**Heavy welding turntable that also tilts**

**Who needs it**
- Heavy fabrication works that weld press frames, vessel sections and turbine bases. They now turn such work by crane and weld much of it out of position.

**Goals**
- Carry 200,000 lb (90.7 t) with the table level, its centre of mass up to 300 mm off the axis.
- Turn endlessly both ways, from a steady 0.05 rpm to at least 0.5 rpm.
- Tilt to at least 40° within two minutes, with work up to 4,500 kg and 300 mm off centre. Heavier work is only turned level.
- Rim of the table's face true within 3 mm as it turns.
- Take 1,800 A of welding return current without harm to the machine.
- Stay put if power or a hose fails.
- Wear parts changed without craning off the table.

**Fits into**
- Table 120 in across, with its face at most 1.35 m above the floor.
- The buyers' fixtures drop over four M24 studs on an 840 mm circle, standing 100 mm high.
- Floor space 4.8 by 4.0 m. Mass at most 21 t, for a 25 t crane.
- Supply 460 V, three-phase, 60 Hz, 40 A.
- Spatter and grinding dust all day.

**Volume and cost**
- Two a year, at a factory cost of US$220,000 or less.

**Maker**
- A builder of heavy machinery with foundry, forge, press, moulding, gear-cutting and heat-treatment suppliers, dealers in hydraulics and electrics, and its own welding, machining, sheet metal and paint shops. Plate is cut up to 50 mm thick and 1.5 m wide, and thicker stock is sawn up to 1.3 m wide. Nothing wider than 1.2 m can be milled or turned in house.

## Design

## Two load cases, not one

Level, the work weighs 90,718 × 9.81 = 890 kN and overturns the table with 890 × 0.3 = 267 kN m. Tilted, it weighs only 44 kN. If the tilt had to lift the full payload, the cylinders would set the size of the whole machine. So the full load sits on solid rests, and the tilt is sized for light work.

## Where the tilt axis goes

Trunnions under the table's centre would need little torque. But with the axis 600 mm above the floor, the lower rim at 40° comes down to 600 + 537 cos 40° − 1,522 sin 40° = 33 mm, just where the base needs a cross member.

I put the hinge at one end, 1,110 mm from the table's axis and 600 mm up. At 45° the lower rim is still about 690 mm above the floor. The price is that the carrier's own weight must be lifted. I estimate 13.7 t with its centre 1.08 m from the hinge, or 145 kN m, still to be weighed.

Level, the carrier stands on the hinge and on two rest blocks 2.5 m away. The cylinders then carry nothing.

## Two cylinders lying beside the carrier

Upright cylinders in line with the table's axis would need at least 1,110 × sin 45° = 785 mm of stroke. Closed, they would be some 1,360 mm long, and the table's underside is only 1,137 mm up. So they lie between skid and carrier at 20°, with a lever of 240 mm when level and 596 mm at 45°. The level position governs:

- Needed: 145 kN m + 44.1 kN × 1.41 m = 207 kN m.
- Two 7 in bores at 200 bar: 2 × 24,829 mm² × 20 MPa × 0.24 m = 238 kN m, about 218 after friction.
- Two 6 in bores give 175 kN m before friction, and fail.
- The full payload would need 1,133 kN m even when centred, and so bores of about 378 mm at 210 bar.

The tilt uses 370 mm of the 381 mm stroke. That takes 18.4 L, or 69 s at 16 L/min. A counterbalance valve on each cylinder opens at 275 bar, which holds 328 kN m. A steel tube joins it to the cap, so no hose holds the load.

## Hinge pins pushed harder by the lift than by the payload

With 90.7 t in its worst place a pin carries about 375 kN. At 200 bar each cylinder pushes 497 kN, and its pin takes about 470 kN, mostly rearward.

Each 90 mm pin of 42CrMo4 therefore stands in double shear between a 63.5 mm stand and a 38.1 mm cheek. It bends to about 180 MPa, against a yield of about 650 when quenched and tempered. The bronze bush sees 470,000 / (90 × 80) = 65 MPa. That phosphor bronze bears this in slow, greased motion isn't shown: it needs a maker's rating above that, or a stronger bronze. Stand and cheek straddle the rear cross tube, so the thrust enters both its upright walls. Base and carrier are each bored in line after welding, and shims cut at assembly take up what remains.

## A large ring under the table

A centre post would leave the table overhanging by more than a metre all round. A four-point slewing ring 2,280 mm across supports it at about two thirds of its radius and is only 150 mm high. Its static ratings of 9,000 kN and 4,000 kN m are far above the load. The gear is inside, away from spatter, and a lubricator feeds a brush at its teeth.

## Turning slowly with the oil that is there

An electric drive would need its own inverter and brake supply. The cylinders already call for a pump, so a hydraulic motor costs less.

An 80 cm³ orbital motor drives through 100:1 and 8:1. At 480 rpm the table makes 0.6 rpm on 38.4 L/min; the pump delivers about 41. Ring friction is about 10 kN m by estimate, and off-centre work in the tilt adds 4,500 × 9.81 × 0.3 × sin 45° = 9.4 kN m. The drive is rated 75 kN m at the table. Relief valves cap it at 160 N m × 120/140 × 800 = 110 kN m less losses, about 94 by estimate. That is too close to the reducer's 12 × 8 = 96 kN m, so the valves must be set lower. The spring-applied brake holds 110 N m × 800 = 88 kN m.

## Seats that no machine here can face

Ring and table need true seats over 2 m wide. Sending the welded carrier out to a large boring mill would eat into the cost aim. Instead ring, table and drive seat are levelled on jack screws and chocked on 12 mm of resin. Sixty ring bolts at 250 kN press the ring's bed with about 44 MPa; the resin crushes at 160. How much of the bolts' preload is lost as it creeps has still to be tested.

## Table, carrier and base

The table is 82.55 mm thick. With the payload spread inside the ring it bends to 1.24 × 0.267 MPa × (1,030 / 82.55)² = 52 MPa; on a foot 600 mm wide I estimate 160 MPa. Plate this thick would have to be sawn in three strips and joined by two welds through its full depth, each over 2.7 m long, so the table is cast steel, poured face down. The ring seat is cast too. Both have draft, and the table's high spots are ground off.

The carrier is a welded box of S355: a 31.75 mm deck, a 38.1 mm floor, and a drum under the ring with webs running to hinge and rests. Deck and floor are cut in halves to suit the cutting width. The skids are I-sections of three plates, 543 mm deep. Plates over 50 mm are milled to outline. Cage, tray, tank and enclosure are S235 tube and folded sheet. At two a year nothing justifies a forming tool.

## Keeping weld current out of the balls

Four bronze shoes press on a bare track under the table's rim, each sprung with 9.2 N/mm × 25 mm = 230 N. They slide in a phenolic holder. Braids lead to a copper bar that is insulated from the carrier and takes the work leads. Each path is sized for 500 A.

## Power, hoses and interlocks

Motor, pump, tank, valves and controls stand in a cage beyond the rests. The bought 15 hp motor draws 21 A. Hoses run on shelves low between the skids. Those to the turning motor are at full length when the table is level, and go slack as it tilts.

A pressure switch in each cylinder's cap stops the tilt at 200 bar. It also stops lifting and turning at 15 bar, when work nears the plumb line through the hinge. Each lift pauses just off the rests until a proof turn has found the heaviest position.

## Assembly and service

Weld and bore the base, add the cage, pin the cylinders, lower the carrier and slide in the hinge pins. Then chock the ring and drive seat, true and chock the table, and fit the shoes, power unit and lines.

For service the carrier is tilted and a channel is pinned over each rod: 500 kN on the 3,478 mm² left at its pin holes is 144 MPa. Drive and pinion come out downward, as do the shoes. The inner ring bolts are reached through holes in the deck.

## Check against the brief

- **Payload, level:** ring and hinge pins hold by calculation. The table isn't shown to: its cast steel needs a grade whose yield leaves a margin over the 160 MPa. Carrier and base to be tested with a proof load.
- **Speed:** endless turning both ways met, as no hose or cable crosses the ring; top speed met, 0.6 rpm. Steady running at 0.05 rpm means 40 rpm at the motor with no speed feedback: to be tested.
- **Tilt:** the angle is met, 45°, with low work; the 15 bar switch can stop tall work sooner. The two minutes are missed: the lift itself takes about 70 s, but the proof turn adds at least 100 s. Load cells in the rests must let that turn be made level, once for each piece of work, before the tilt; whether cells that bear the full payload read light work finely enough is to be tested. The lifting margin is 5% on an estimated dead weight: to be tested.
- **Rim true within 3 mm:** to be tested; the face is ground, not machined.
- **1,800 A:** sized for 2,000 A; heating to be tested.
- **Power or hose failure:** brake and valves hold by calculation; to be tested.
- **Wear parts:** met for the shoes; brush and cylinders to be tested. Missed for the drive: once dead, it can't make the proof turn that frees the tilt, so the load cells must let an empty table tilt without one. Missed for the hinge bushes, which need the carrier lifted out: the stands need holes wide enough to draw them out sideways with the carrier on jacks, each pin then sitting in a bolted-in sleeve, and their strength has to be worked out anew. Missed for the slewing ring, which needs the table off: will the buyer accept that for a part loaded so far below its ratings?
- **Table and height:** met, 3,048 mm across and 1,219 mm high.
- **Studs:** met, four M24 on 840 mm, 100 mm high.
- **Floor space:** met, about 4.2 by 3.56 m, tilted too.
- **Mass:** met, 18.6 t.
- **Supply:** met, 21 A.
- **Spatter and dust:** seals and covered teeth; to be tested.
- **Cost:** not costed, which must be done before release. Resin beds, catalogue cylinders and one pump for both motions serve it.

I accept one more limit. Turning and tilting can't both run at full speed, as they would need 54 L/min.

No switch stops a crane from overloading a tilted table, so work must be loaded level. As someone will still try it, the pressure switches also sound a horn of 110 dB on the cage, at 200 bar and, off the rests, at 15 bar, where tall work begins to pull the carrier over its hinge, so that the crane driver lifts off again while the slings hold the work; that there is time for it, and that he hears it over the grinding, is to be tested. It sounds with the pump stopped too, but not with the main switch off.

At 45° the horn also stays silent under heavy work that lies low. With its centre 300 mm above the face, the full payload stands only (1,110 − 619 − 300) × sin 45° = 135 mm from the hinge's plumb line and adds 890 kN × 0.135 m = 120 kN m, while 200 bar holds 2 × 24,829 mm² × 20 MPa × 0.596 m = 592 kN m. Yet 300 mm off centre it turns the table with 890 × 0.3 × sin 45° = 189 kN m, against a brake of 88. So a red lamp on the cage must burn whenever the carrier is off the rests, from a battery and by a switch of its own when the main switch is off, for the crane driver to see before he lowers anything; that he sees and heeds it is to be tested.

The model below still lacks the load cells, the wider holes in the stands, the lamp, the lower setting of the turning motor's relief valves, a grade for the table's steel and a rating for the hinge bushes' bronze. All of these hold up its release, the holes because the stands can't be changed once welded.

design.py (build123d, millimetres) builds the pieces and their assembly, and ends with product, the parts list, where each made piece names the folder of its shop programs. Its other words: bodies: what moves as one, the first standing still; joins: how the copies of a body hold; joints: a tree, each at 0 in the pose drawn; stops: copies that meet at the end of a range; loops: pins that close a linkage; couples: gears, screws, belts and cables; followers: pushed along until they touch; springs: their two ends; cables: drawn only; order: each copy with the way it comes from, and how far; show: about six seconds of the product at work; carries: the load of its use; yearly: how many are made in a year; spec: the ratings, loads, sizes and flows of such a product; turn: leaves its place by turning; drives: what moves each axis; tools: tool points with their payload; unit: two parts of one bought reducer or screw; tolerances: datums, sizes and fits that matter, by piece. Part 1 of 5:

FILE: design.py
"""Hydraulic welding turntable for 200,000 lb: a 120 in table on a slewing ring, on a carrier that two cylinders tilt between two skids."""

from math import acos, asin, atan2, cos, degrees, hypot, pi, radians, sin, sqrt, tan

from build123d import *


SIDES = (-1, 1)  # near, far
UP, DOWN = (0, 0, 1), (0, 0, -1)
STANDING = (Align.CENTER, Align.CENTER, Align.MIN)
PLATE_1_8, PLATE_3_16, PLATE_1_4, PLATE_3_8, PLATE_1_2 = 3.42, 4.76, 6.35, 9.53, 12.7
PLATE_5_8, PLATE_3_4, PLATE_1, PLATE_1_1_4, PLATE_1_1_2, PLATE_2, PLATE_2_1_2 = 15.88, 19.05, 25.4, 31.75, 38.1, 50.8, 63.5
PITCH = {5: 0.8, 6: 1, 8: 1.25, 10: 1.5, 12: 1.75, 16: 2, 20: 2.5, 24: 3}
CLEARANCE = {5: 5.5, 6: 6.6, 8: 9, 10: 11, 12: 13.5, 16: 17.5, 20: 22, 24: 26}
LEAD_IN = 1

# Table: a steel casting, as the shop's saw ends at 1300 wide and its torch at 50 thick. No mill or lathe here takes it: it is cast face down, and the grinder takes the high spots off its face
TABLE_D, TABLE_T, TABLE_TOP = 3048, 82.55, 1219.2
TABLE_Z = TABLE_TOP - TABLE_T
DRAFT = tan(radians(1.2))  # on the table and the ring seat
TRACK_R0, TRACK_R1, TRACK_H, TRACK_SLOPE, TRACK_FILLET = 1366, 1516, 3, 0.25, 2.5  # under the table, dressed for the shoes, which follow its waves
TRACK_Z = TABLE_Z - TRACK_H
TABLE_SCREWS, TABLE_SCREW_R, TABLE_SCREW_L, TABLE_HEAD_D, TABLE_SINK_D = 20, 1030, 130, 40.4, 47.4  # the heads lie below the face
TABLE_SCREW_Z = TABLE_TOP - (TABLE_SINK_D - TABLE_HEAD_D) / 2
STUDS, STUD_R, STUD_ANGLE, STUD_D, STUD_H = 4, 420, 15, 24, 100
STUD_END_L = 30  # DIN 939, the end in the table; the nuts that clamp the work belong to its fixture

# Beds: no machine here faces the carrier or the table's underside, so ring, drive seat and table are chocked in resin, which takes up 5 mm of unevenness either way.
# Each is lowered onto its jack screws, between two foam dams, and set by gauge: the ring level, the drive seat parallel to the ring, the table's face true as it turns.
# With the waxed bolts in their holes, resin is run into one pour hole until it rises in the next. When it has cured, the jack screws are slackened and the bolts tightened
BED_T, DAM_W, POUR_D = 12, 10, 16
RING_JACKS, RING_JACK_ANGLE, RING_POUR_ANGLE, RING_JACK_L, RING_JACK_THREAD_L = 6, 15, 39, 150, 40
TABLE_JACKS, TABLE_JACK_ANGLE, TABLE_POUR_ANGLE, TABLE_JACK_L, TABLE_JACK_THREAD_L = 4, 48, 12, 50, 48
SEAT_JACK_X, SEAT_JACK_Y, SEAT_JACK_L = 75, 28, 60

# Slewing ring, module 16 inside
RACE_OUTER_R, RACE_R, RACE_GAP, BALL_D = 1140, 1062, 3, 35
OUTER_RACE_Z, OUTER_RACE_H, INNER_RACE_Z, INNER_RACE_H, BALL_Z = 890, 125, 900, 140, 957
RING_BOLTS, RING_BOLT, OUTER_BOLT_R, INNER_BOLT_R, RING_BOLT_L = 60, 24, 1108, 1016, 180
RING_WASHER_T, RING_TAP_DEPTH = 4, 60
NIPPLES, NIPPLE_ANGLE, NIPPLE_Z = 10, 21, 903
MODULE, RING_TEETH, PINION_TEETH, SHIFT, BACKLASH, PRESSURE_ANGLE = 16, 120, 15, 0.5, 0.6, 20
GEAR_FACE, PINION_FACE, PINION_Z = 100, 106, 897
DRIVE_X = -MODULE * (RING_TEETH - PINION_TEETH) / 2
SPLINES, SPLINE_MINOR, SPLINE_MAJOR, SPLINE_W = 10, 102, 112, 16  # ISO 14, 10 x 102 x 112
CAP_D, CAP_T, CAP_SCREW_R = 135, PLATE_5_8, 30
REDUCER_RATIO = 100

# Adapter between the geared race and the table. It leaves a socket room on the outer bolts; the inner ones go in from below, and are reached through the deck
ADAPTER_Z = INNER_RACE_Z + INNER_RACE_H
ADAPTER_R, ADAPTER_H = 1078, TABLE_Z - BED_T - ADAPTER_Z
ADAPTER_BAR, ADAPTER_TAP_DEPTH = 88.9, 48  # rolled from square bar, and faced for the race
ADAPTER_SPLIT, ADAPTER_ARC = 15, 179.9  # in halves, for the size of the router
DOWEL_D, DOWEL_DRILL, DOWEL_L, DOWEL_SEAT, DOWEL_DEPTH, DOWEL_ANGLE = 16, 15.5, 70, 25, 28, 9  # two each through table, outer race and drive seat, reamed at assembly

# Skids: welded of three plates, as the shop saws no rolled I-beam
WIDTH, SKID_L, SKID_H, SKID_X1 = 3556, 3352.8, 543, 1530
FLANGE_W, FLANGE_T, WEB_T = 304.8, 22.225, PLATE_3_4
SKID_X0, SKID_Y, WEB_H = SKID_X1 - SKID_L, (WIDTH - FLANGE_W) / 2, SKID_H - 2 * FLANGE_T
WEB_Y, OUTSTAND = SKID_Y - WEB_T / 2, (FLANGE_W - WEB_T) / 2
TAB_H = 100
SKID_LUG_W, SKID_LUG_EYE_Z, SKID_LUG_EYE = 168, 128, 95
END_LUG_X, END_LUG_Y, NEAR_LUGS_X = -1545, 1560, (-1038, 1375)
BEAM_W, FRONT_BEAM_H, REAR_BEAM_H, BEAM_WALL = 254, 406.4, 304.8, 15.875
FRONT_BEAM_X, FRONT_BEAM_TOP = SKID_X1 - BEAM_W / 2, FLANGE_T + FRONT_BEAM_H
REAR_BEAM_FACE, REAR_BEAM_TOP = -1300, FLANGE_T + REAR_BEAM_H
BEAM_PAD, BEAM_PAD_Y, BEAM_PAD_Z = 127, 1415, 112
REST_L, REST_W, REST_Y, REST_TOP = 190.5, 177.8, 1338, 555
SHIM_T, SHIM_X0, SHIM_Y0, SHIM_SCREWS = PLATE_1_8, 1250, 1250, [(1275, 1280), (1275, 1320)]  # under each wing, of the gauge that seats both at once
REST_H = REST_TOP - SHIM_T - FRONT_BEAM_TOP
SHELF_W, LONG_SHELF_Y, LONG_SHELF_Z, CROSS_SHELF_X = 304.8, 620, 55, 170  # they carry the hoses
LANE, CLAMP_X, CLAMP_H, CLAMP_SCREW_Y, MAIN_HOSE_D = 32, 1080, 34, 130, 22

# Tilt hinge: each pin stands in a fork of stand and cheek. A portable bar bores both sides in line after welding, on the base and on the carrier
HINGE_X, HINGE_Z, TILT_RANGE = -1110, 600, 45
PIN_D, PIN_L, PIN_Y1, PIN_PLAY = 90, 235, 1322, 0.2
STAND_T, STAND_Y1, STAND_EYE_X, STAND_EYE_Z, STAND_R, STAND_EYE = PLATE_2_1_2, 1300, -1050, 830, 100, 95
STAND_KNEE_Z, STAND_FOOT_X, STAND_FOOT_R = 665, -1325, 60
SADDLE_H, SADDLE_X, SADDLE_R, SADDLE_TOE_W, SADDLE_TOE_Z, SADDLE_GAP = 120, -1650, 120, 30, 54, 2  # stand and cheek straddle the rear beam, and so load both its webs
STAND_RIB, STAND_RIB_TOP = 50.8, 720
STAND_RIB_X = STAND_EYE_X + STAND_R - STAND_RIB / 2
KEEPER_L, KEEPER_W, KEEPER_T, KEEPER_BITE, KEEPER_SCREW_X, KEEPER_SCREW_Z = 130, 56, PLATE_1_2, 10, 40, -68
GREASE_THREAD, GREASE_PITCH, GREASE_TAP_DEPTH, GREASE_DEPTH, GREASE_OUTLET_D, GREASE_OUTLET_Z, NIPPLE_THREAD_L = 16, 1.5, 20, 140, 6, 101, 16  # through the pin into its bush
BOSS_D, BOSS_L, BUSH_D, BUSH_FLANGE_D, BUSH_FLANGE_T = 150, 76, 100, 130, 6
SIDE_SHIM_T, SIDE_SHIM_PLAY, END_FLOAT = PLATE_1_4, 1, 0.5  # the shims of hinge and cylinders are cut at assembly, 0 to 12.7 thick, to the gaps that the two weldments leave
BOSS_Y1 = STAND_Y1 - STAND_T - SIDE_SHIM_T - END_FLOAT - BUSH_FLANGE_T
FORK_T, FORK_R, FORK_GAP, FORK_TOE = PLATE_1_1_2, 80, 10, (-1210, FLANGE_T)  # the cheek, inside the carrier
FORK_Y1 = BOSS_Y1 - BOSS_L - FORK_GAP

# Tilt cylinders: NFPA heavy tie-rod type, 7 in bore, 3 in rod with a 2 in extension, cap clevis MP1; both clevises have the NFPA sizes for a 2 1/2 in pin
CYL_Y, ROD_PIN_X, ROD_PIN_Z, CYL_ANGLE = 1345, -510, 637, 20
CYL_BORE, CYL_TUBE_D, CYL_SQUARE, CYL_STROKE, CYL_CAP_T, CYL_PISTON_T, CYL_HEAD_T = 177.8, 203.2, 215.9, 381, 69.85, 76.2, 95.25
TIE_ROD_D, TIE_ROD_AT, TIE_NUT_D, TIE_NUT_H, ROD_GLAND_D, ROD_GLAND_H = 28.6, 83.6, 46, 31.75, 133, 6
ROD_D, ROD_OUT, ROD_THREAD, ROD_PITCH = 76.2, 82.55, 57.15, 25.4 / 12  # 2 1/4-12
CLEVIS_W, CLEVIS_GAP, CLEVIS_R, CLEVIS_THROAT, CLEVIS_L, CLEVIS_NECK_D = 153.2, 77, 63.5, 76.2, 165.1, 114
CLEVIS_SCREW_L, CLEVIS_SCREW_AT = 35, 140  # the set screw on the rod's thread, and how far from the pin
CYL_PIN_D, CYL_PIN_L, CLIP_T, CLIP_GROOVE_D, CLIP_GROOVE_W, EYE_BUSH_D, EYE_SHIM_D = 63.5, 175, 1.98, 59.94, 2.18, 73, 100  # ASME B27.7 ring
PIN_GREASE_DRILL, PIN_GREASE_OUTLET, BUSH_GROOVE_D, BUSH_GROOVE_W = 9, 8, 65.7, 6  # from a nipple in each pin to a groove in its bush
STROKE_RESERVE = 10  # with the table level, so that the wings reach their rests before the pistons bottom
CYL_CAP_Z = CLEVIS_THROAT
CYL_HEAD_Z = CYL_CAP_Z + CYL_CAP_T + CYL_PISTON_T + CYL_STROKE
CYL_LENGTH = CYL_HEAD_Z + CYL_HEAD_T + ROD_OUT + STROKE_RESERVE + CLEVIS_L  # from pin to pin, with the table level
ANCHOR_X, ANCHOR_Z = ROD_PIN_X + CYL_LENGTH * cos(radians(CYL_ANGLE)), ROD_PIN_Z - CYL_LENGTH * sin(radians(CYL_ANGLE))
CRANK_R = hypot(ROD_PIN_X - HINGE_X, ROD_PIN_Z - HINGE_Z)
CRANK_END = atan2(ROD_PIN_Z - HINGE_Z, ROD_PIN_X - HINGE_X) + radians(TILT_RANGE)
STROKE = hypot(HINGE_X + CRANK_R * cos(CRANK_END) - ANCHOR_X, HINGE_Z + CRANK_R * sin(CRANK_END) - ANCHOR_Z) - CYL_LENGTH
EYE_T, EYE_R = PLATE_2_1_2, CLEVIS_R  # the shims at the anchor set each cylinder in line with its ear, which runs free in the rod's fork
EAR_X0, EAR_Z0, EAR_SHOULDER_Z, EAR_PEAK, EAR_BROW_Z, EAR_NOTCH_X, EAR_TOE_X = -895, 490, 690, (-605, 842), 735, -672, -738
EAR_THROAT_Z, EAR_THROAT_R, EAR_NOTCH_R = 678, 40, 55
EAR_BLOCK_X0, EAR_BLOCK_W, EAR_BLOCK_H, EAR_TAB_X1, EAR_TAB_R = -790, 127, 152.4, -565, 70
CLEVIS_BAY_X, CLEVIS_BAY_Y = (-420, -350), 1225  # the deck's edge stands back beside the rod clevis
LOCK_L, LOCK_W, LOCK_H, LOCK_T, LOCK_X, LOCKS_Y = 440, 101.6, 127, 11.112, 2208, (-600, 70)  # laid over the run-out rods for work under the carrier, and kept in the tray
LOCK_PIN_D, LOCK_HOLE_D, LOCK_PINS_AT = 10, 10.2, (70, 370)  # two pins close each lock under the rod
LOCK_PIN_Y = LOCK_T + ROD_D + LOCK_PIN_D / 2 + 1
ANCHOR_Z0, ANCHOR_Z1, ANCHOR_X0, ANCHOR_X1 = 165, 410, 500, 800
ANCHOR_SHELF_Y, ANCHOR_SHELF_X = 1295, (440, 1000)
HOLD_DOWN_D = 8  # for the router's screws, behind the skid
STAND_HOLD_DOWNS, EAR_HOLD_DOWNS, ANCHOR_HOLD_DOWNS = [(-140, -520), (80, -520)], [(-360, -125), (-255, -125)], [(150, -25), (380, -25)]
FORK_HOLD_DOWNS, ARM_HOLD_DOWNS = [(-20, -130), (-130, -420)], [(100, -200), (100, 200), (600, 200)]
STIFFENERS_X = (-400, ANCHOR_SHELF_X[0] - WEB_T / 2, ANCHOR_SHELF_X[1] + WEB_T / 2)

# Carrier: deck and floor are each two halves, for the size of the cutting table
DECK_TOP, DECK_T, DECK_R, DECK_X0, DECK_X1, DECK_BAY_X, DECK_BAY_Y = 720, PLATE_1_1_4, 1265, -1240, 1500, 1075, 790
DECK_HOLE_R, DRIVE_HOLE_D, DECK_NOTCH_X = 300, 410, -960
ACCESS_D, ACCESS_R, ACCESS_ANGLE = 200, 950, 42  # the inner bolts and the teeth pass over it as the table turns
FLOOR_T, FLOOR_R, FLOOR_HOLE_R, FLOOR_LAND, FLOOR_NOTCH = PLATE_1_1_2, 1150, 975, 10, (-1020, 1083)  # the notch clears the hinge cheek
HAND_HOLE_D, HAND_HOLE_AT = 160, (-850, 1020)  # for welding the ribs to the floor
WALL_H, WALL_T, CHEEK_T = 539.75, PLATE_1_1_2, PLATE_1
WALL_Z1 = DECK_TOP - DECK_T
WALL_Z0 = WALL_Z1 - WALL_H
FLOOR_Z = WALL_Z0 - FLOOR_T
SIDE_Y1, SIDE_T, REAR_WALL_X, NOSE_R = 1215, PLATE_1_1_2, -1228, 135
SIDE_Y0 = SIDE_Y1 - SIDE_T
ARM_Z, ARM_KNEE_X, ARM_HEEL_X, ARM_X1 = 450, 1250, 1150, DECK_X1 - WALL_T
DRUM_R0, DRUM_T, CROSS_RIB_X = 1090, PLATE_1_1_2, 710
DRUM_R1 = DRUM_R0 + DRUM_T
ARM_Y, HINGE_RIB_X = DECK_BAY_Y + WALL_T / 2, FLOOR_NOTCH[0] + FLOOR_LAND + WALL_T / 2
ARM_BEVEL, CROSS_RIB_BEVEL = (degrees(asin(offset / DRUM_R1)) for offset in (ARM_Y, CROSS_RIB_X))  # the webs lie against the drum
ARM_X0, CROSS_RIB_Y0 = (DRUM_R1 * cos(radians(bevel)) for bevel in (ARM_BEVEL, CROSS_RIB_BEVEL))
REAR_RIB_L, CROSS_RIB_L, HINGE_RIB_L = -ARM_X0 - REAR_WALL_X - WALL_T, SIDE_Y0 - CROSS_RIB_Y0, SIDE_Y0 - DECK_BAY_Y - WALL_T
WING_ROOT_X, WING_X, WING_Y = 940, 1020, 1410
CHEEK_Y1, CHEEK_TOP_X, CHEEK_FOOT_X, WING_FOOT_T = 1370, 1095, 1200, PLATE_3_4
CHEEK_Z = REST_TOP + WING_FOOT_T
JACK_X, JACK_Y, JACK_TAB, JACK_L = 1468, 1398, 32, 40  # the jack screws level the empty carrier, to gauge its shims
DECK_LUG_X, DECK_LUG_Y, DECK_LUG_W, DECK_LUG_EYE_Z, DECK_LUG_EYE = 1392, 1095, 215, 120, 100
SEAT_R, SEAT_FOOT_R, SEAT_FOOT_H, SEAT_FLARE_H, SEAT_H = 1215, 1258, 52, 80, OUTER_RACE_Z - BED_T - DECK_TOP
SEAT_BORE_R = 1060

# Slewing drive: it hangs through the deck, and comes out downward with its pinion. Its seat is ground and bored as a loose plate, and chocked on two pads
PAD_L, PAD_W, PAD_H, PAD_Y, PAD_BOLTS_X, PAD_TAP_DEPTH, SEAT_BOLT_L = 280, 101.6, PLATE_2, 262, (-105, -45, 45, 105), 37, 80
DRIVE_SEAT_L, DRIVE_SEAT_WAIST, DRIVE_SEAT_PLATE, DRIVE_SEAT_T = 400, 200, PLATE_1_1_2, 37.3
DRIVE_PILOT_D, DRIVE_FLANGE_D, DRIVE_BOLTS, DRIVE_BOLT_R, DRIVE_FLANGE_T = 300, 390, 12, 175, 25
ECCENTRIC = 2.5  # of pilot and flange; the reducer is turned in its seat, 15 degrees a hole, to set the backlash
PAD_TOP = DECK_TOP + PAD_H
DRIVE_Z = PAD_TOP + BED_T
REDUCER_L, BRAKE_L, BRAKE_D, BRAKE_BOLT_R, BRAKE_FLANGE_T = 362, 90, 210, 90, 16
BRAKE_Z = DRIVE_Z - REDUCER_L
SLEW_MOTOR_Z, SLEW_MOTOR_L, SLEW_MOTOR_D = BRAKE_Z - BRAKE_L, 165, 84
SAE_A_PILOT, SAE_A_HOLES, SAE_FLANGE_T, INPUT_SHAFT_D = 82.55, 106.4, 16, 25.4  # SAE A two-bolt flange
OUTPUT_D, OUTPUT_SHOULDER_D = 120, 135

# Welding return: four sprung shoes in an insulating holder on the braced post. Their braids and the work leads meet on a bus bar that touches no steel, so no current crosses the ring
POST_X, POST_Y, POST_W, POST_H = -1170, 938, 76.2, 400
BRACE_W, BRACE_WALL, BRACE_ANGLE, BRACE_H = 63.5, 4.76, 30, 345
HOLDER_L, HOLDER_W, HOLDER_H, HOLDER_BORE, HOLDER_BOLTS_Z, HOLDER_WASHER_T = 114.3, 146.05, 127, 45, (66, 102), 2.5
HOLDER_SLOT_W, HOLDER_ADJUST = 13, 6  # up and down, to set the shoes to the middle of their travel
HOLDER_X, HOLDER_Y = POST_X + (POST_W + HOLDER_L) / 2, POST_Y + 20
SHOE_PITCH_X, SHOE_PITCH_Y = 54, 72
SHOE_D, SHOE_L, SHOE_TRAVEL, SHOE_SLOT_X, SHOE_SLOT_Z, SHOE_SLOT_W = 44.8, 97, 10, -14.5, 26, 8.5  # the travel is to each side; the stop bolt in the slot keeps it from turning
STEM_D, STEM_L, STEM_HOLE_D = 25, 88, 28  # the stem runs through spring and bus bar, and its end takes the braid's lug
SHOE_SPRING_D, SHOE_SPRING_WIRE, SHOE_SPRING_COILS, SHOE_SPRING_FREE, SHOE_SPRING_L = 42, 4, 5, 85, 60
SHOE_Z = TRACK_Z - SHOE_L
HOLDER_Z, SHOE_STOP_Z = SHOE_Z - SHOE_SPRING_L, SHOE_SPRING_L + SHOE_SLOT_Z
BUS_X, BUS_W, BUS_Y1, BUS_T, BUS_SCREW_X = 26, 152.4, 150, 12.7, 40  # clear of the post; it carries the springs, and with it off the shoes come out downward
BUS_LEAD_PITCH, BUS_LEADS_Y, BRAID_D = 36, 133, 14  # sleeved braids, 120 mm2 for 500 A
PALM_W, PALM_T, BARREL_D, BARREL_L, BARREL_X = 32, 5, 21, 45, 32  # their angled lugs

# Gear lubrication: a lubricator under the box on the far wing feeds a brush at the ring's teeth
BOX_X0, BOX_Y1, BOX_L, BOX_W, BOX_H, BOX_T = 1325, 1402, 275, 268, 120, 2.66
GREASE_BLOCK_W, GREASE_BLOCK_H, GREASE_BLOCK_X, GREASE_PORT_Z, BOX_SCREW_Z = 76.2, 101.6, 1372, 48, 82
GREASE_BLOCK_Y = BOX_Y1 - BOX_T - GREASE_BLOCK_W / 2
LUBE_THREAD, LUBE_PITCH, LUBE_DRILL, LUBE_THREAD_L, LUBE_TAP_DEPTH = 13.16, 1.337, 11.8, 11, 14  # G1/4
BRUSH_ANGLE, BRUSH_W, BRUSH_L, BRUSH_POST_W, BRUSH_POST_H, BRUSH_Z = 30, 30, 40, 25.4, 250, INNER_RACE_Z + GEAR_FACE / 2
LUBE_LINE_Z, LUBE_HOLE_D = 650, 12  # through the drum
SWITCH_X, SWITCH_Y, SWITCH_L, SWITCH_W, SWITCH_BRACKET_L, SWITCH_BRACKET_W = 1212, 1404, 118, 40, 112, 50
SWITCH_SCREWS = [(x, y) for x in (8, 68) for y in (-15, 15)]  # EN 50041, 60 x 30
STRIKER_X, STRIKER_L, STRIKER_Z = 1312, 55, 612

# Cage
CAGE_X0, CAGE_X1, CAGE_Y, CAGE_TUBE, CAGE_WALL = 1600, 2270, 1130, 63.5, 4.76
ROOF_X0, ROOF_X1, ROOF_Y, ROOF_TOP, ROOF_T = 1590, 2320, 1195, 1014, PLATE_1_4
BEARER, BEARER_WALL, BEARER_Z, LOW_BEARER_X1, BEARER_X1 = 101.6, 6.35, 63, 2205, 2270
BEARER_Y, TRAY_Z = CAGE_Y + 8 - BEARER / 2, BEARER_Z + 2 * BEARER
TRAY_T, TRAY_H, TRAY_MARGIN = PLATE_3_16, 76, 12
CAGE_X, TRAY_L, TRAY_W = (CAGE_X0 + CAGE_X1) / 2, CAGE_X1 - CAGE_X0 + 2 * TRAY_MARGIN, 2 * (CAGE_Y + TRAY_MARGIN)
CAGE_FLOOR, RAIL_Z = TRAY_Z + TRAY_T, ROOF_TOP - ROOF_T - CAGE_TUBE
POSTS_X, POSTS_Y = (CAGE_X0 + CAGE_TUBE / 2, CAGE_X1 - CAGE_TUBE / 2), CAGE_Y - CAGE_TUBE / 2
VENT_D, VENT_X, VENT_Z = 12, 1960, 982  # a hole in the side of each end rail
VALVE_BAR_W, VALVE_BAR_T, VALVE_BARS_Z, VALVE_BAR_HOLES_X = 76.2, 9.525, (832, 592), (1885, 1950)
VALVE_BAR_Y = CAGE_Y - VALVE_BAR_T
BRACKET, BRACKET_T, BRACKET_TOP, BRACKET_L, BRACKETS_Y, BRACKET_TIE_X = 50.8, 6.35, 375, 457, (1238, 1512), 1690
HOOK_X, HOOK_D, HOOK_R, HOOK_Z, HOOK_REACH = 2197, 15.875, 32, 843, 142
DRAIN_Y, DRAIN_Z, DRAIN_PIPE_D, DRAIN_PIPE_L, DRAIN_HOLE_X, DRAIN_HOLE_D = 200, 205, 21.3, 160, 1990, 60  # 1/2 in pipe
DRAIN_X1 = BEARER_X1 + 38

# Power unit: NEMA 254TC motor, bell housing, SAE B pump, 125 l tank
MOTOR_X, MOTOR_FACE_Y, MOTOR_L, MOTOR_AXIS_H, MOTOR_D, FAN_COVER_D, FAN_COVER_L = 1998, -565, 520, 158.75, 256, 292, 150
MOTOR_FEET_X, MOTOR_FEET_Z, MOTOR_FOOT_T, MOTOR_PLATE_T = 127, (-121, -330.6), 18, PLATE_1
MOTOR_PLATE_L, MOTOR_PLATE_W = 440, 305
MOTOR_PLATE_Y = MOTOR_FACE_Y + sum(MOTOR_FEET_Z) / 2 - 50
MOTOR_Z = CAGE_FLOOR + MOTOR_PLATE_T + MOTOR_AXIS_H
C_FACE_PILOT, C_FACE_BOLT_R, C_FACE_THREAD, C_FACE_PITCH, MOTOR_SHAFT_D, MOTOR_SHAFT_L = 215.9, 92.1, 12.7, 1.954, 41.3, 95.3  # NEMA 254TC with 1/2-13 bolts
MOTOR_KEY, PUMP_KEY, COUPLING_D, COUPLING_SCREW_Z = 9.53, 6.35, 95, 72
COOLER_X, COOLER_PORTS_Z = 122, (85, 15)  # beside the bell housing
BELL_L, BELL_FLANGE_T, SAE_B_PILOT, SAE_B_HOLES, PUMP_SHAFT_D, PUMP_SHAFT_L, PUMP_L = 170, 16, 101.6, 146, 22.2, 55, 185
PUMP_Y = MOTOR_FACE_Y + BELL_L
TANK_X0, TANK_W, TANK_Y0, TANK_L, TANK_H, TANK_T = 1644, 188, -700, 1150, 610, PLATE_1_8
TANK_FLOOR_T, TANK_TOP_T, TANK_LIP = PLATE_1_4, PLATE_3_8, 6
TANK_X, TANK_X1, TANK_Y, TANK_Z = TANK_X0 + TANK_W / 2, TANK_X0 + TANK_W, TANK_Y0 + TANK_L / 2, CAGE_FLOOR + TANK_FLOOR_T
TANK_TOP = TANK_Z + TANK_H + TANK_TOP_T
PORT_THREAD, PORT_PITCH, PORT_BOSS_D, PORT_BOSS_L, PORT_HOLE_D = 33, 2, 57, 22, 38  # ISO 6149, M33 x 2
PORT_CONE_D, PORT_CONE_L, PORT_CONE_ANGLE, PORT_NECK_D, PORT_NECK_L, O_RING_CORD = 35.4, 3.1, 15, 30, 4, 2.9  # the O-ring's seat, ISO 6149
SUCTION, TANK_DRAIN, OIL_RETURN, CASE_DRAIN, PUMP_DRAIN, SIGHT_GLASS = (70, 345), (DRAIN_Y, 320), (390, 510), (300, 680), (-80, 610), (100, 790)  # y and z
FILL_PORT = (-610, 830)  # a coupling for the transfer pump, at the cage's open end
TANK_PORTS = (SUCTION, TANK_DRAIN, OIL_RETURN, CASE_DRAIN, PUMP_DRAIN, SIGHT_GLASS, FILL_PORT)
BREATHER_Y, BAFFLE_Y, BAFFLE_H = -620, 160, 420
HATCH_Y, HATCH_Z, HATCH_L, HATCH_W, HATCH_RIM, HATCH_FRAME_T, GASKET_T, GASKET_GAP = -330, 745, 380, 170, 32, PLATE_1_2, 3, 2.5  # the gasket is squeezed by a sixth
HATCH_SCREWS = [(x, y) for x in (-174, -58, 58, 174) for y in (-69, 69)]
MANIFOLD_X0, MANIFOLD_L, MANIFOLD_W, STATIONS_X = 1700, 340, 76.2, (1790, 1870, 1950)
SLEW_VALVE_X, TILT_VALVE_X, FLOW_VALVE_X = STATIONS_X
MANIFOLD_Y, MANIFOLD_Z = VALVE_BAR_Y - MANIFOLD_W / 2, VALVE_BARS_Z[0]
D03_HOLES, D03_H, COMPENSATOR_H = [(-15.5, -20.25), (15.5, -20.25), (-15.5, 20.25), (15.5, 20.25)], 42, 40  # NFPA D03 face
FILTER_X, GAUGE_X, ADAPTOR_L, HOSE_D = 1945, 1990, 30, 16

# Controls
PANEL_X0, PANEL_DEPTH, PANEL_Y, PANEL_W, PANEL_H, PANEL_T, DOOR_T, DOOR_LIP = 2086, 200, 535, 610, 585, 2.66, 1.9, 15
PANEL_Z = RAIL_Z - PANEL_H / 2
DOOR_BLOCK, DOOR_BLOCK_L, DOOR_SCREW_V = 25.4, 20, 200
DOOR_GASKET_T, DOOR_GASKET_OUT, DOOR_DEPTH = 5, 5, PANEL_DEPTH + 3.3  # the door seats on its blocks, with the foam squeezed by a third
EARTH_AT, DOOR_EARTH_AT, LUG_T, LUG_L, LOCK_WASHER_T = (-90, -215), (-60, 0), 1, 24, 0.7
DOOR_SCREWS = [(u * (PANEL_W / 2 - PANEL_T - DOOR_BLOCK / 2), v * DOOR_SCREW_V) for u in SIDES for v in SIDES]
DISCONNECT_AT, DISCONNECT_HOLE, DISCONNECT_SCREW_V = (70, 170), 44, 38
BACK_PLATE_W, BACK_PLATE_H, BACK_PLATE_V, BACK_PLATE_T, SPACER_D, SPACER_L = 530, 440, 45, PLATE_1_4, 19.05, 14
SPACERS = [(u * 245, BACK_PLATE_V + v * 200) for u in SIDES for v in SIDES]
EARTH_DEPTH, DOOR_EARTH_DEPTH = PANEL_T + SPACER_L, DOOR_DEPTH - SPACER_L
GLANDS_U, GLAND_V, GLAND_D, GLAND_BORE = (-170, 10, 72, 134, 196, 258), -225, 25, 17
UNIT_FOOT_T, UNIT_TAB = 4, 9
PANEL_UNITS = {  # place on the back plate, then width, height and depth
    "Disconnect switch": (DISCONNECT_AT, (64, 96, 70)),
    "Fuse holder": ((-170, 170), (80, 80, 70)),
    "Contactor": ((-170, 0), (55, 150, 100)),
    "Transformer": ((-20, 30), (120, 110, 105)),
    "Safety relay": ((120, 40), (45, 100, 110)),
    "Valve driver": ((205, 150), (45, 80, 90)),
    "Logic relay": ((212, 10), (54, 90, 60)),
    "Terminal strip": ((105, -110), (220, 45, 55)),
}
PENDANT_X, PENDANT_Y, PENDANT_Z, PENDANT_W, PENDANT_D, PENDANT_H = 2245, 1176, 362, 88, 62, 190
BUTTONS_Z, STOP_BUTTON_Z, BUTTON_D = (38, 92), 140, 30
HORN_X, HORN_FOOT_T, HORN_SCREWS, HORN_INLET_Y, HORN_INLET_Z = 1800, 8, [(-48, 0), (48, 0)], 46, 24  # on the lower valve bar, facing out
COIL_R, COIL_Y, COIL_LAYERS, CORD_D = 128, 1217, 3, 13


# Outlines and sections
def outline(*corners, mode=Mode.ADD):
    """A face through corners (x, y) or (x, y, radius), in the open sketch."""
    edges, ends = [], []
    for before, here, after in zip((corners[-1], *corners), corners, (*corners[1:], corners[0])):
        point, radius = Vector(*here[:2]), sum(here[2:])
        back, on = (Vector(*before[:2]) - point).normalized(), (Vector(*after[:2]) - point).normalized()
        half = radians(back.get_angle(on)) / 2
        start, end = (point + way * (radius / tan(half)) for way in (back, on))
        ends.append((start, end))
        if radius:
            edges.append(Edge.make_three_point_arc(start, point + (back + on).normalized() * (radius / sin(half) - radius), end))
    edges += [Edge.make_line(a[1], b[0]) for a, b in zip(ends, ends[1:] + ends[:1]) if (a[1] - b[0]).length > 1e-4]
    face = Face(Wire.combine(edges, 1e-4)[0])
    add(face if face.normal_at().Z > 0 else -face, mode=mode)


def span(x0, x1, y0, y1, mode=Mode.ADD):
    outline((x0, y0), (x1, y0), (x1, y1), (x0, y1), mode=mode)


def circles(points, d, mode=Mode.SUBTRACT):
    with Locations(*points):
        Circle(d / 2, mode=mode)


def around(r, count, start=0):
    return [(r * cos(radians(start + 360 * k / count)), r * sin(radians(start + 360 * k / count))) for k in range(count)]


def rod(d, z0, z1, at=((0, 0),), mode=Mode.ADD):
    """Round bodies along z in the open part, or holes."""
    with Locations(*[(x, y, z0) for x, y in at]):
        Cylinder(d / 2, z1 - z0, align=STANDING, mode=mode)


def bore(d, z0, z1, at=((0, 0),)):
    rod(d, z0, z1, at, Mode.SUBTRACT)


def cross_rod(d, start, way, length, mode=Mode.ADD):
    with Locations(Plane(start, z_dir=way)):
        Cylinder(d / 2, length, align=STANDING, mode=mode)


def block(x0, x1, y0, y1, z0, z1, mode=Mode.ADD):
    with Locations((x0, y0, z0)):
        Box(x1 - x0, y1 - y0, z1 - z0, align=Align.MIN, mode=mode)


def tap_drill(d):
    return {8: 6.8, 12: 10.2}.get(d, d - PITCH[d])


def drilled_depth(d, depth):
    return depth + 3 * PITCH[d]


def tapped_ways(d, starts, way, depth, drill_d, deep):
    """Threads to depth, in holes that end in the drill's point."""
    r = drill_d / 2
    hole = turned((0, 0), (d / 2, 0), (d / 2, depth), (r, depth), (r, deep), (0, deep + r / tan(radians(59))))
    with Locations(*[Plane(start, z_dir=way) for start in starts]):
        add(hole, mode=Mode.SUBTRACT)


def tapped_holes(d, starts, way, depth):
    tapped_ways(d, starts, way, depth, tap_drill(d), drilled_depth(d, depth))


def dowel_holes(points, z):
    """Reamed holes that end in the drill's point."""
    r, drilled = DOWEL_D / 2, DOWEL_DRILL / 2
    hole = turned((0, 0), (r, 0), (r, DOWEL_DEPTH), (drilled, DOWEL_DEPTH), (0, DOWEL_DEPTH + drilled / tan(radians(59))))
    with Locations(*[Plane((x, y, z), z_dir=DOWN) for x, y in points]):
        add(hole, mode=Mode.SUBTRACT)


def hexagon(flats, z0, z1, mode=Mode.ADD):
    corners = [(x, y, z0) for x, y in around(flats / sqrt(3), 6)]
    add(Solid.extrude(Face(Wire.make_polygon(corners)), (0, 0, z1 - z0)), mode=mode)


def turned(*profile):
    """A body of revolution about z through (r, z)."""
    with BuildPart() as p:
        with BuildSketch(Plane.XZ):
            outline(*profile)
        revolve(axis=Axis.Z)
    return p.part


def rectangular_plate(length, width, t):
    with BuildPart() as p:
        with BuildSketch():
            Rectangle(length, width)
        extrude(amount=t / 2, both=True)
    return p.part


def flat_bar(w, h, length):
    with BuildPart() as p:
        with BuildSketch():
            Rectangle(w, h)
        extrude(amount=length)
    return p.part


def box_tube(w, h, wall, length):
    with BuildPart() as p:
        with BuildSketch():
            RectangleRounded(w, h, 2 * wall)
            RectangleRounded(w - 2 * wall, h - 2 * wall, wall, mode=Mode.SUBTRACT)
        extrude(amount=length)
    return p.part


def angle_bar(length):
    with BuildPart() as p:
        with BuildSketch():
            outline((0, 0), (BRACKET, 0), (BRACKET, BRACKET_T), (BRACKET_T, BRACKET_T), (BRACKET_T, BRACKET), (0, BRACKET))
        extrude(amount=length)
    return p.part


def lifting_lug(width, eye_z, eye, t):
    with BuildPart() as p:
        with BuildSketch():
            top = eye_z + width / 2
            outline((-width / 2, 0), (width / 2, 0), (width / 2, top, width / 2), (-width / 2, top, width / 2))
            circles([(0, eye_z)], eye)
        extrude(amount=t / 2, both=True)
    return p.part


def pan(length, width, height, t):
    """Sheet folded up on four sides at an inner radius of t; the beads that shut its corners are left out"""
    with BuildPart() as p:
        for plane, size, run in ((Plane.XZ, length, width), (Plane.YZ, width, length)):
            a = size / 2
            with BuildSketch(plane):
                outline((-a, height), (-a, 0, 2 * t), (a, 0, 2 * t), (a, height), (a - t, height), (a - t, t, t), (t - a, t, t), (t - a, height))
            extrude(amount=run / 2 - 2 * t, both=True)
    return p.part


# Base
def make_skid_flange():
    return flat_bar(FLANGE_W, FLANGE_T, SKID_L)


def make_skid_web():
    return rectangular_plate(SKID_L, WEB_H, WEB_T)


def make_skid_tab():
    return rectangular_plate(OUTSTAND, TAB_H, WEB_T)


def make_skid_stiffener():
    clip = 20  # clears the flange welds
    with BuildPart() as p:
        with BuildSketch():
            outline((0, clip), (clip, 0), (OUTSTAND, 0), (OUTSTAND, WEB_H), (clip, WEB_H), (0, WEB_H - clip))
        extrude(amount=WEB_T / 2, both=True)
    return p.part


def make_skid_closer():
    return rectangular_plate(OUTSTAND, SKID_H - FLANGE_T - FRONT_BEAM_TOP, WEB_T)


def make_skid_lug():
    return lifting_lug(SKID_LUG_W, SKID_LUG_EYE_Z, SKID_LUG_EYE, PLATE_1)


def make_front_beam():
    return box_tube(BEAM_W, FRONT_BEAM_H, BEAM_WALL, 2 * WEB_Y)


def make_rear_beam():
    return box_tube(BEAM_W, REAR_BEAM_H, BEAM_WALL, 2 * WEB_Y)


def make_beam_pad():
    return rectangular_plate(BEAM_PAD, BEAM_PAD, WEB_T)


def make_rest_block():
    return flat_bar(REST_L, REST_W, REST_H)


SHIM_HOLES = [(x - JACK_X, y - JACK_Y) for x, y in SHIM_SCREWS]


def make_rest_shim():
    with BuildPart() as p:
        with BuildSketch():
            span(SHIM_X0 - JACK_X, DECK_X1 - JACK_X, SHIM_Y0 - JACK_Y, CHEEK_Y1 - JACK_Y)
            circles(SHIM_HOLES, CLEARANCE[8])
        extrude(amount=SHIM_T / 2, both=True)
    return p.part


def make_long_hose_shelf():
    with BuildPart() as p:
        add(flat_bar(SHELF_W, PLATE_1_2, SKID_X1 - BEAM_W - REAR_BEAM_FACE))
        for s in SIDES:
            cross_rod(8, (s * CLAMP_SCREW_Y, -PLATE_1_2, CLAMP_X - REAR_BEAM_FACE), (0, 1, 0), 2 * PLATE_1_2, Mode.SUBTRACT)
    return p.part


def make_cross_hose_shelf():
    return flat_bar(SHELF_W, PLATE_1_2, 2 * WEB_Y - OUTSTAND)


SADDLE_TOP, SADDLE_LEG_X = REAR_BEAM_TOP + SADDLE_H, REAR_BEAM_FACE - BEAM_W - SADDLE_GAP
SADDLE = [(STAND_FOOT_X, SADDLE_TOP, STAND_FOOT_R), (SADDLE_X, SADDLE_TOP, SADDLE_R), (SADDLE_LEG_X - SADDLE_TOE_W, SADDLE_TOE_Z), (SADDLE_LEG_X, SADDLE_TOE_Z),
          (SADDLE_LEG_X, REAR_BEAM_TOP, 20), (REAR_BEAM_FACE, REAR_BEAM_TOP, 20), (REAR_BEAM_FACE, FLANGE_T)]


def make_hinge_stand():
    left, right, top = STAND_EYE_X - STAND_R, STAND_EYE_X + STAND_R, STAND_EYE_Z + STAND_R
    corners = [*SADDLE, (right, FLANGE_T), (right, top, STAND_R), (left, top, STAND_R), (left, STAND_KNEE_Z + 30, 60)]
    with BuildPart() as p:
        with BuildSketch():
            outline(*[(x - HINGE_X, z - HINGE_Z, *r) for x, z, *r in corners])
            circles([(STAND_EYE_X - HINGE_X, STAND_EYE_Z - HINGE_Z)], STAND_EYE)
            circles([(0, 0)], PIN_D)
            circles(STAND_HOLD_DOWNS, HOLD_DOWN_D)
            circles([(s * KEEPER_SCREW_X, KEEPER_SCREW_Z) for s in SIDES], 12)
        extrude(amount=STAND_T / 2, both=True)
    return p.part


def tangent_point(x, z, side):
    """Where a line from (x, z) touches the cheek's eye."""
    return around(FORK_R, 1, degrees(atan2(z, x) + side * acos(FORK_R / hypot(x, z))))[0]


def cheek_plate(bore_d):
    foot = [(x - HINGE_X, z - HINGE_Z, *r) for x, z, *r in [*SADDLE, FORK_TOE]]
    with BuildPart() as p:
        with BuildSketch():
            outline(*foot, tangent_point(*foot[-1], 1), tangent_point(*foot[0][:2], -1))
            Circle(FORK_R)
            circles([(0, 0)], bore_d)
            circles(FORK_HOLD_DOWNS, HOLD_DOWN_D)
        extrude(amount=FORK_T / 2, both=True)
    return p.part


def make_hinge_cheek():
    return cheek_plate(PIN_D)


def make_stand_rib():
    return flat_bar(STAND_RIB, STAND_RIB, STAND_RIB_TOP - FLANGE_T)


def make_stand_gusset():
    return rectangular_plate(WEB_Y - STAND_Y1 - STAND_RIB, FRONT_BEAM_H, PLATE_1)


def make_anchor_shelf():
    with BuildPart() as p:
        with BuildSketch():
            x0, x1 = (x - ANCHOR_X0 for x in ANCHOR_SHELF_X)
            depth = WEB_Y - ANCHOR_SHELF_Y
            outline((0, 0), (ANCHOR_X1 - ANCHOR_X0, 0), (x1, depth - OUTSTAND), (x1, depth), (x0, depth), (x0, depth - OUTSTAND))
        extrude(amount=PLATE_1 / 2, both=True)
    return p.part


def make_anchor_eye():
    x0, x1, z0, z1 = ANCHOR_X0 - ANCHOR_X, ANCHOR_X1 - ANCHOR_X, ANCHOR_Z0 - ANCHOR_Z, ANCHOR_Z1 - ANCHOR_Z
    with BuildPart() as p:
        with BuildSketch():
            outline((-EYE_R, -EYE_R, EYE_R), (20, -EYE_R, 30), (x0 + 30, z0), (x1, z0), (x1, z1), (x0, z1), (20, EYE_R, 30), (-EYE_R, EYE_R, EYE_R))
            circles(ANCHOR_HOLD_DOWNS, HOLD_DOWN_D)
            circles([(0, 0)], EYE_BUSH_D)
        extrude(amount=EYE_T / 2, both=True)
    return p.part


ANCHOR_WEB_Y = CYL_Y + EYE_T / 2


def make_anchor_web():
    return rectangular_plate(WEB_Y - ANCHOR_WEB_Y, ANCHOR_Z1 - ANCHOR_Z0, PLATE_1)


HINGE_PIN_PROFILE = [(0, 0), (PIN_D / 2 - 3, 0), ((PIN_D - PIN_PLAY) / 2, 6), ((PIN_D - PIN_PLAY) / 2, PIN_L - 2), (PIN_D / 2 - 2, PIN_L), (0, PIN_L)]
KEEPER_SLOT_Z, KEEPER_SLOT_W = PIN_L - (PIN_Y1 - STAND_Y1) - 0.2, KEEPER_T + 0.4


def make_hinge_pin():
    with BuildPart() as p:
        add(turned(*HINGE_PIN_PROFILE))
        block(-PIN_D, PIN_D, -PIN_D, KEEPER_BITE - PIN_D / 2, KEEPER_SLOT_Z, KEEPER_SLOT_Z + KEEPER_SLOT_W, Mode.SUBTRACT)
        tapped_ways(GREASE_THREAD, [(0, 0, PIN_L)], DOWN, GREASE_TAP_DEPTH, GREASE_THREAD - GREASE_PITCH, GREASE_DEPTH)
        cross_rod(GREASE_OUTLET_D, (0, 0, GREASE_OUTLET_Z), (0, -1, 0), PIN_D, Mode.SUBTRACT)
    return p.part


def make_keeper():
    with BuildPart() as p:
        with BuildSketch():
            top = KEEPER_BITE - PIN_D / 2 - 0.3
            outline(*[(x, z, 6) for x, z in ((-KEEPER_L / 2, top - KEEPER_W), (KEEPER_L / 2, top - KEEPER_W), (KEEPER_L / 2, top), (-KEEPER_L / 2, top))])
            circles([(s * KEEPER_SCREW_X, KEEPER_SCREW_Z) for s in SIDES], CLEARANCE[12])
        extrude(amount=KEEPER_T / 2, both=True)
    return p.part


def make_rod_lock():
    """A channel whose centroid lies on the rod's axis; it bears the cylinder's full pull and the carrier's weight, 500 kN."""
    a, t = LOCK_W / 2, LOCK_T
    with BuildPart() as p:
        with BuildSketch():
            outline((-a, LOCK_H), (-a, 0), (a, 0), (a, LOCK_H), (a - t, LOCK_H), (a - t, t), (t - a, t), (t - a, LOCK_H))
        extrude(amount=LOCK_L)
        for z in LOCK_PINS_AT:
            cross_rod(LOCK_HOLE_D, (-a, LOCK_PIN_Y, z), (1, 0, 0), LOCK_W, Mode.SUBTRACT)
    return p.part


def make_switch_bracket():
    with BuildPart() as p:
        with BuildSketch():
            x1 = FRONT_BEAM_X - REST_L / 2 - SWITCH_X
            span(x1 - SWITCH_BRACKET_L, x1, -SWITCH_BRACKET_W / 2, SWITCH_BRACKET_W / 2)
            circles(SWITCH_SCREWS, 5)
        extrude(amount=PLATE_1_2 / 2, both=True)
    return p.part


# Carrier
def make_deck_half():
    with BuildPart() as p:
        with BuildSketch():
            ear_y = CYL_Y - EYE_T / 2
            Circle(DECK_R)
            span(-2 * DECK_R, 2 * DECK_R, -2 * DECK_R, 0, Mode.SUBTRACT)
            edge = DECK_R + 2
            outline((DECK_X0, 0), (DECK_BAY_X, 0), (DECK_BAY_X, DECK_BAY_Y, 20), (DECK_X1, DECK_BAY_Y), (DECK_X1, WING_Y), (WING_X, WING_Y), (WING_ROOT_X, edge),
                    (CLEVIS_BAY_X[1], edge), (CLEVIS_BAY_X[0], CLEVIS_BAY_Y), (EAR_TAB_X1, CLEVIS_BAY_Y, EAR_TAB_R), (EAR_TAB_X1, ear_y),
                    (EAR_BLOCK_X0, ear_y), (EAR_BLOCK_X0, SIDE_Y1), (DECK_NOTCH_X, SIDE_Y1), (DECK_NOTCH_X, SIDE_Y0), (DECK_X0, SIDE_Y0))
            circles([(0, 0)], 2 * DECK_HOLE_R)
            circles([(DRIVE_X, 0)], DRIVE_HOLE_D)
            circles(around(ACCESS_R, 1, ACCESS_ANGLE), ACCESS_D)
        extrude(amount=DECK_T / 2, both=True)
    return p.part


def make_floor_half():
    with BuildPart() as p:
        with BuildSketch():
            x0, y0, y1 = REAR_WALL_X - FLOOR_LAND, DECK_BAY_Y - FLOOR_LAND, SIDE_Y1 + FLOOR_LAND
            Circle(FLOOR_R)
            span(-2 * FLOOR_R, 2 * FLOOR_R, -2 * FLOOR_R, 0, Mode.SUBTRACT)
            outline((x0, 0), (0, 0), (0, y0), (ARM_HEEL_X, y0), (ARM_HEEL_X, y1), (FLOOR_NOTCH[0], y1), (*FLOOR_NOTCH, 10), (x0, FLOOR_NOTCH[1]))
            circles([(0, 0)], 2 * FLOOR_HOLE_R)
            circles([HAND_HOLE_AT], HAND_HOLE_D)
        extrude(amount=FLOOR_T / 2, both=True)
    return p.part


LUBE_HOLE_WAY = (*around(1, 1, BRUSH_ANGLE)[0], 0)
LUBE_HOLE_AT = (*around(DRUM_R0, 1, BRUSH_ANGLE)[0], LUBE_LINE_Z - WALL_Z0)

def make_drum_half():
    with BuildPart() as p:
        with BuildSketch(Plane.XZ):
            span(DRUM_R0, DRUM_R1, 0, WALL_H)
        revolve(axis=Axis.Z, revolution_arc=180)
        cross_rod(LUBE_HOLE_D, Vector(LUBE_HOLE_AT) - Vector(LUBE_HOLE_WAY), LUBE_HOLE_WAY, DRUM_T + 2, Mode.SUBTRACT)
    return p.part


ARM_KNEE_R, WALL_Z = 40, (WALL_Z0 + WALL_Z1) / 2
ARM_PROFILE = [(ARM_HEEL_X, WALL_Z0), (ARM_KNEE_X, ARM_Z, ARM_KNEE_R), (ARM_X1, ARM_Z), (ARM_X1, WALL_Z1)]


def make_side_plate():
    with BuildPart() as p:
        with BuildSketch():
            outline(*[(x - HINGE_X, z - HINGE_Z, *r) for x, z, *r in [(REAR_WALL_X, WALL_Z0), *ARM_PROFILE, (REAR_WALL_X, WALL_Z1)]])
            Circle(NOSE_R)
            circles([(0, 0)], BOSS_D)
        extrude(amount=SIDE_T / 2, both=True)
    return p.part


def bevel_to_drum(angle):
    """Cuts the open web off along the drum, which it touches at the origin."""
    split(bisect_by=Plane((0, 0, 0), z_dir=(cos(radians(angle)), 0, sin(radians(angle)))), keep=Keep.TOP)


def drum_rib(length, bevel):
    with BuildPart() as p:
        block(-WALL_T, length, -WALL_H / 2, WALL_H / 2, -WALL_T / 2, WALL_T / 2)
        bevel_to_drum(bevel)
    return p.part


def make_arm_plate():
    with BuildPart() as p:
        with BuildSketch():
            outline((-WALL_T, -WALL_H / 2), *[(x - ARM_X0, z - WALL_Z, *r) for x, z, *r in ARM_PROFILE], (-WALL_T, WALL_H / 2))
            circles(ARM_HOLD_DOWNS, HOLD_DOWN_D)
        extrude(amount=WALL_T / 2, both=True)
        bevel_to_drum(ARM_BEVEL)
    return p.part


def make_far_arm_plate():
    with BuildPart() as p:
        add(make_arm_plate())
        mirror(about=Plane.XZ, mode=Mode.REPLACE)
    return p.part


def make_arm_end():
    with BuildPart() as p:
        with BuildSketch():
            corners = [(DECK_BAY_Y, ARM_Z), (SIDE_Y1, ARM_Z), (SIDE_Y1, CHEEK_Z), (CHEEK_Y1, CHEEK_Z), (CHEEK_Y1, WALL_Z1), (DECK_BAY_Y, WALL_Z1)]
            outline(*[(y - DECK_BAY_Y, z - ARM_Z) for y, z in corners])
        extrude(amount=WALL_T / 2, both=True)
    return p.part


def make_rear_wall():
    return rectangular_plate(2 * (FLOOR_NOTCH[1] - FLOOR_LAND), WALL_H, WALL_T)


def make_rear_rib():
    return drum_rib(REAR_RIB_L, ARM_BEVEL)


def make_cross_rib():
    return drum_rib(CROSS_RIB_L, CROSS_RIB_BEVEL)


def make_hinge_rib():
    return rectangular_plate(HINGE_RIB_L, WALL_H, WALL_T)


def make_wing_cheek():
    with BuildPart() as p:
        with BuildSketch():
            high = WALL_Z1 - CHEEK_Z
            outline((CHEEK_FOOT_X - ARM_X1, 0), (0, 0), (0, high), (CHEEK_TOP_X - ARM_X1, high))
        extrude(amount=CHEEK_T / 2, both=True)
    return p.part


def make_wing_foot():
    with BuildPart() as p:
        with BuildSketch():
            gap = 4  # clears the cut corner of the arm end
            corners = [(CHEEK_FOOT_X, SIDE_Y1), (ARM_X1 - 3 * gap, SIDE_Y1), (ARM_X1 - gap, SIDE_Y1 + gap), (DECK_X1, SIDE_Y1 + gap),
                       (DECK_X1, JACK_Y + JACK_TAB, 15), (JACK_X - JACK_TAB, JACK_Y + JACK_TAB, 15), (JACK_X - JACK_TAB, CHEEK_Y1), (CHEEK_FOOT_X, CHEEK_Y1)]
            outline(*[(x - JACK_X, y - JACK_Y, *r) for x, y, *r in corners])
            circles([(0, 0)], 20)
            circles(SHIM_HOLES, 8)
        extrude(amount=WING_FOOT_T / 2, both=True)
    return p.part


def make_ear():
    right, low, throat = ROD_PIN_X + EYE_R, ROD_PIN_Z - EYE_R, ROD_PIN_X - EYE_R
    corners = [(EAR_X0, EAR_Z0), (EAR_TOE_X, EAR_Z0), (EAR_NOTCH_X, EAR_THROAT_Z, EAR_NOTCH_R), (throat, EAR_THROAT_Z, EAR_THROAT_R), (throat, low, EYE_R), (right, low, EYE_R),
               (right, EAR_BROW_Z, 130), (*EAR_PEAK, 170), (EAR_X0, EAR_SHOULDER_Z, 40)]
    with BuildPart() as p:
        with BuildSketch():
            outline(*[(x - ROD_PIN_X, z - ROD_PIN_Z, *r) for x, z, *r in corners])
            circles(EAR_HOLD_DOWNS, HOLD_DOWN_D)
            circles([(0, 0)], EYE_BUSH_D)
        extrude(amount=EYE_T / 2, both=True)
    return p.part


def make_ear_block():
    return flat_bar(EAR_BLOCK_W, EAR_BLOCK_H, CYL_Y - EYE_T / 2 - SIDE_Y1)


def make_deck_lug():
    return lifting_lug(DECK_LUG_W, DECK_LUG_EYE_Z, DECK_LUG_EYE, PLATE_2)


def make_striker():
    return flat_bar(PLATE_1_1_2, PLATE_1, STRIKER_L)


def sleeve_profile(bore_d, outer_d, length, c=LEAD_IN):
    a, b = bore_d / 2, outer_d / 2
    return [(a + c, 0), (b - c, 0), (b, c), (b, length - c), (b - c, length), (a + c, length), (a, length - c), (a, c)]


PRESS = 0.09  # on the diameter of the bushes
HINGE_BOSS_PROFILE = sleeve_profile(BUSH_D, BOSS_D, BOSS_L)
HINGE_BUSH_L = BOSS_L - LEAD_IN
HINGE_BUSH_PROFILE = [(PIN_D / 2 + 1, -BUSH_FLANGE_T), (BUSH_FLANGE_D / 2, -BUSH_FLANGE_T), (BUSH_FLANGE_D / 2, 0), ((BUSH_D + PRESS) / 2, 0),
                      ((BUSH_D + PRESS) / 2, HINGE_BUSH_L - 3), (BUSH_D / 2 - 1, HINGE_BUSH_L), (PIN_D / 2, HINGE_BUSH_L), (PIN_D / 2, 1 - BUSH_FLANGE_T)]
EYE_BUSH_PROFILE = sleeve_profile(CYL_PIN_D, EYE_BUSH_D + PRESS, EYE_T)


def make_hinge_boss():
    return turned(*HINGE_BOSS_PROFILE)


def make_hinge_bush():
    return turned(*HINGE_BUSH_PROFILE)


def make_eye_bush():
    with BuildPart() as p:
        add(turned(*EYE_BUSH_PROFILE))
        bore(BUSH_GROOVE_D, (EYE_T - BUSH_GROOVE_W) / 2, (EYE_T + BUSH_GROOVE_W) / 2)
    return p.part


def side_shim(pin_d, outer_d):
    with BuildPart() as p:
        with BuildSketch():
            Circle(outer_d / 2)
            circles([(0, 0)], pin_d + SIDE_SHIM_PLAY)
        extrude(amount=SIDE_SHIM_T / 2, both=True)
    return p.part


def make_hinge_shim():
    return side_shim(PIN_D, BUSH_FLANGE_D)


def make_eye_shim():
    return side_shim(CYL_PIN_D, EYE_SHIM_D)


CYL_PIN_R, PIN_GREASE_DEPTH = (CYL_PIN_D - PIN_PLAY) / 2, CYL_PIN_L / 2 + 2
NIPPLE_THREAD, NIPPLE_PITCH, NIPPLE_TAP_DEPTH = 10, 1, 12
CYL_PIN_PROFILE = [(0, -CYL_PIN_L / 2), (CYL_PIN_R - 2, -CYL_PIN_L / 2), (CYL_PIN_R, 2 - CYL_PIN_L / 2), (CYL_PIN_R, CYL_PIN_L / 2 - 2), (CYL_PIN_R - 2, CYL_PIN_L / 2), (0, CYL_PIN_L / 2)]


def make_cylinder_pin():
    with BuildPart() as p:
        add(turned(*CYL_PIN_PROFILE))
        with BuildSketch(Plane.XZ):
            with Locations(*[(CLIP_GROOVE_D / 2, s * (CLEVIS_W / 2 + CLIP_T / 2)) for s in SIDES]):
                Rectangle(CYL_PIN_R, CLIP_GROOVE_W, align=(Align.MIN, Align.CENTER))
        revolve(axis=Axis.Z, mode=Mode.SUBTRACT)
        tapped_ways(NIPPLE_THREAD, [(0, 0, CYL_PIN_L / 2)], DOWN, NIPPLE_TAP_DEPTH, PIN_GREASE_DRILL, PIN_GREASE_DEPTH)
        cross_rod(PIN_GREASE_OUTLET, (0, 0, 0), (0, -1, 0), CYL_PIN_D, Mode.SUBTRACT)
    return p.part


DRIVE_HOLES, DRIVE_HOLD_DOWNS = around(DRIVE_BOLT_R, DRIVE_BOLTS, 15), [(u * 125, v * 180) for u in SIDES for v in SIDES]
PAD_BOLTS = [(x, 0) for x in PAD_BOLTS_X]
SEAT_BOLTS, SEAT_DOWELS = [(x, s * PAD_Y) for s in SIDES for x in PAD_BOLTS_X], [(0, s * PAD_Y) for s in SIDES]
PAD_JACKS, PAD_POURS = ([(u * SEAT_JACK_X, v * SEAT_JACK_Y) for u in SIDES] for v in (1, -1))
SEAT_JACKS, SEAT_POURS = ([(x, s * (PAD_Y + y)) for s in SIDES for x, y in points] for points in (PAD_JACKS, PAD_POURS))
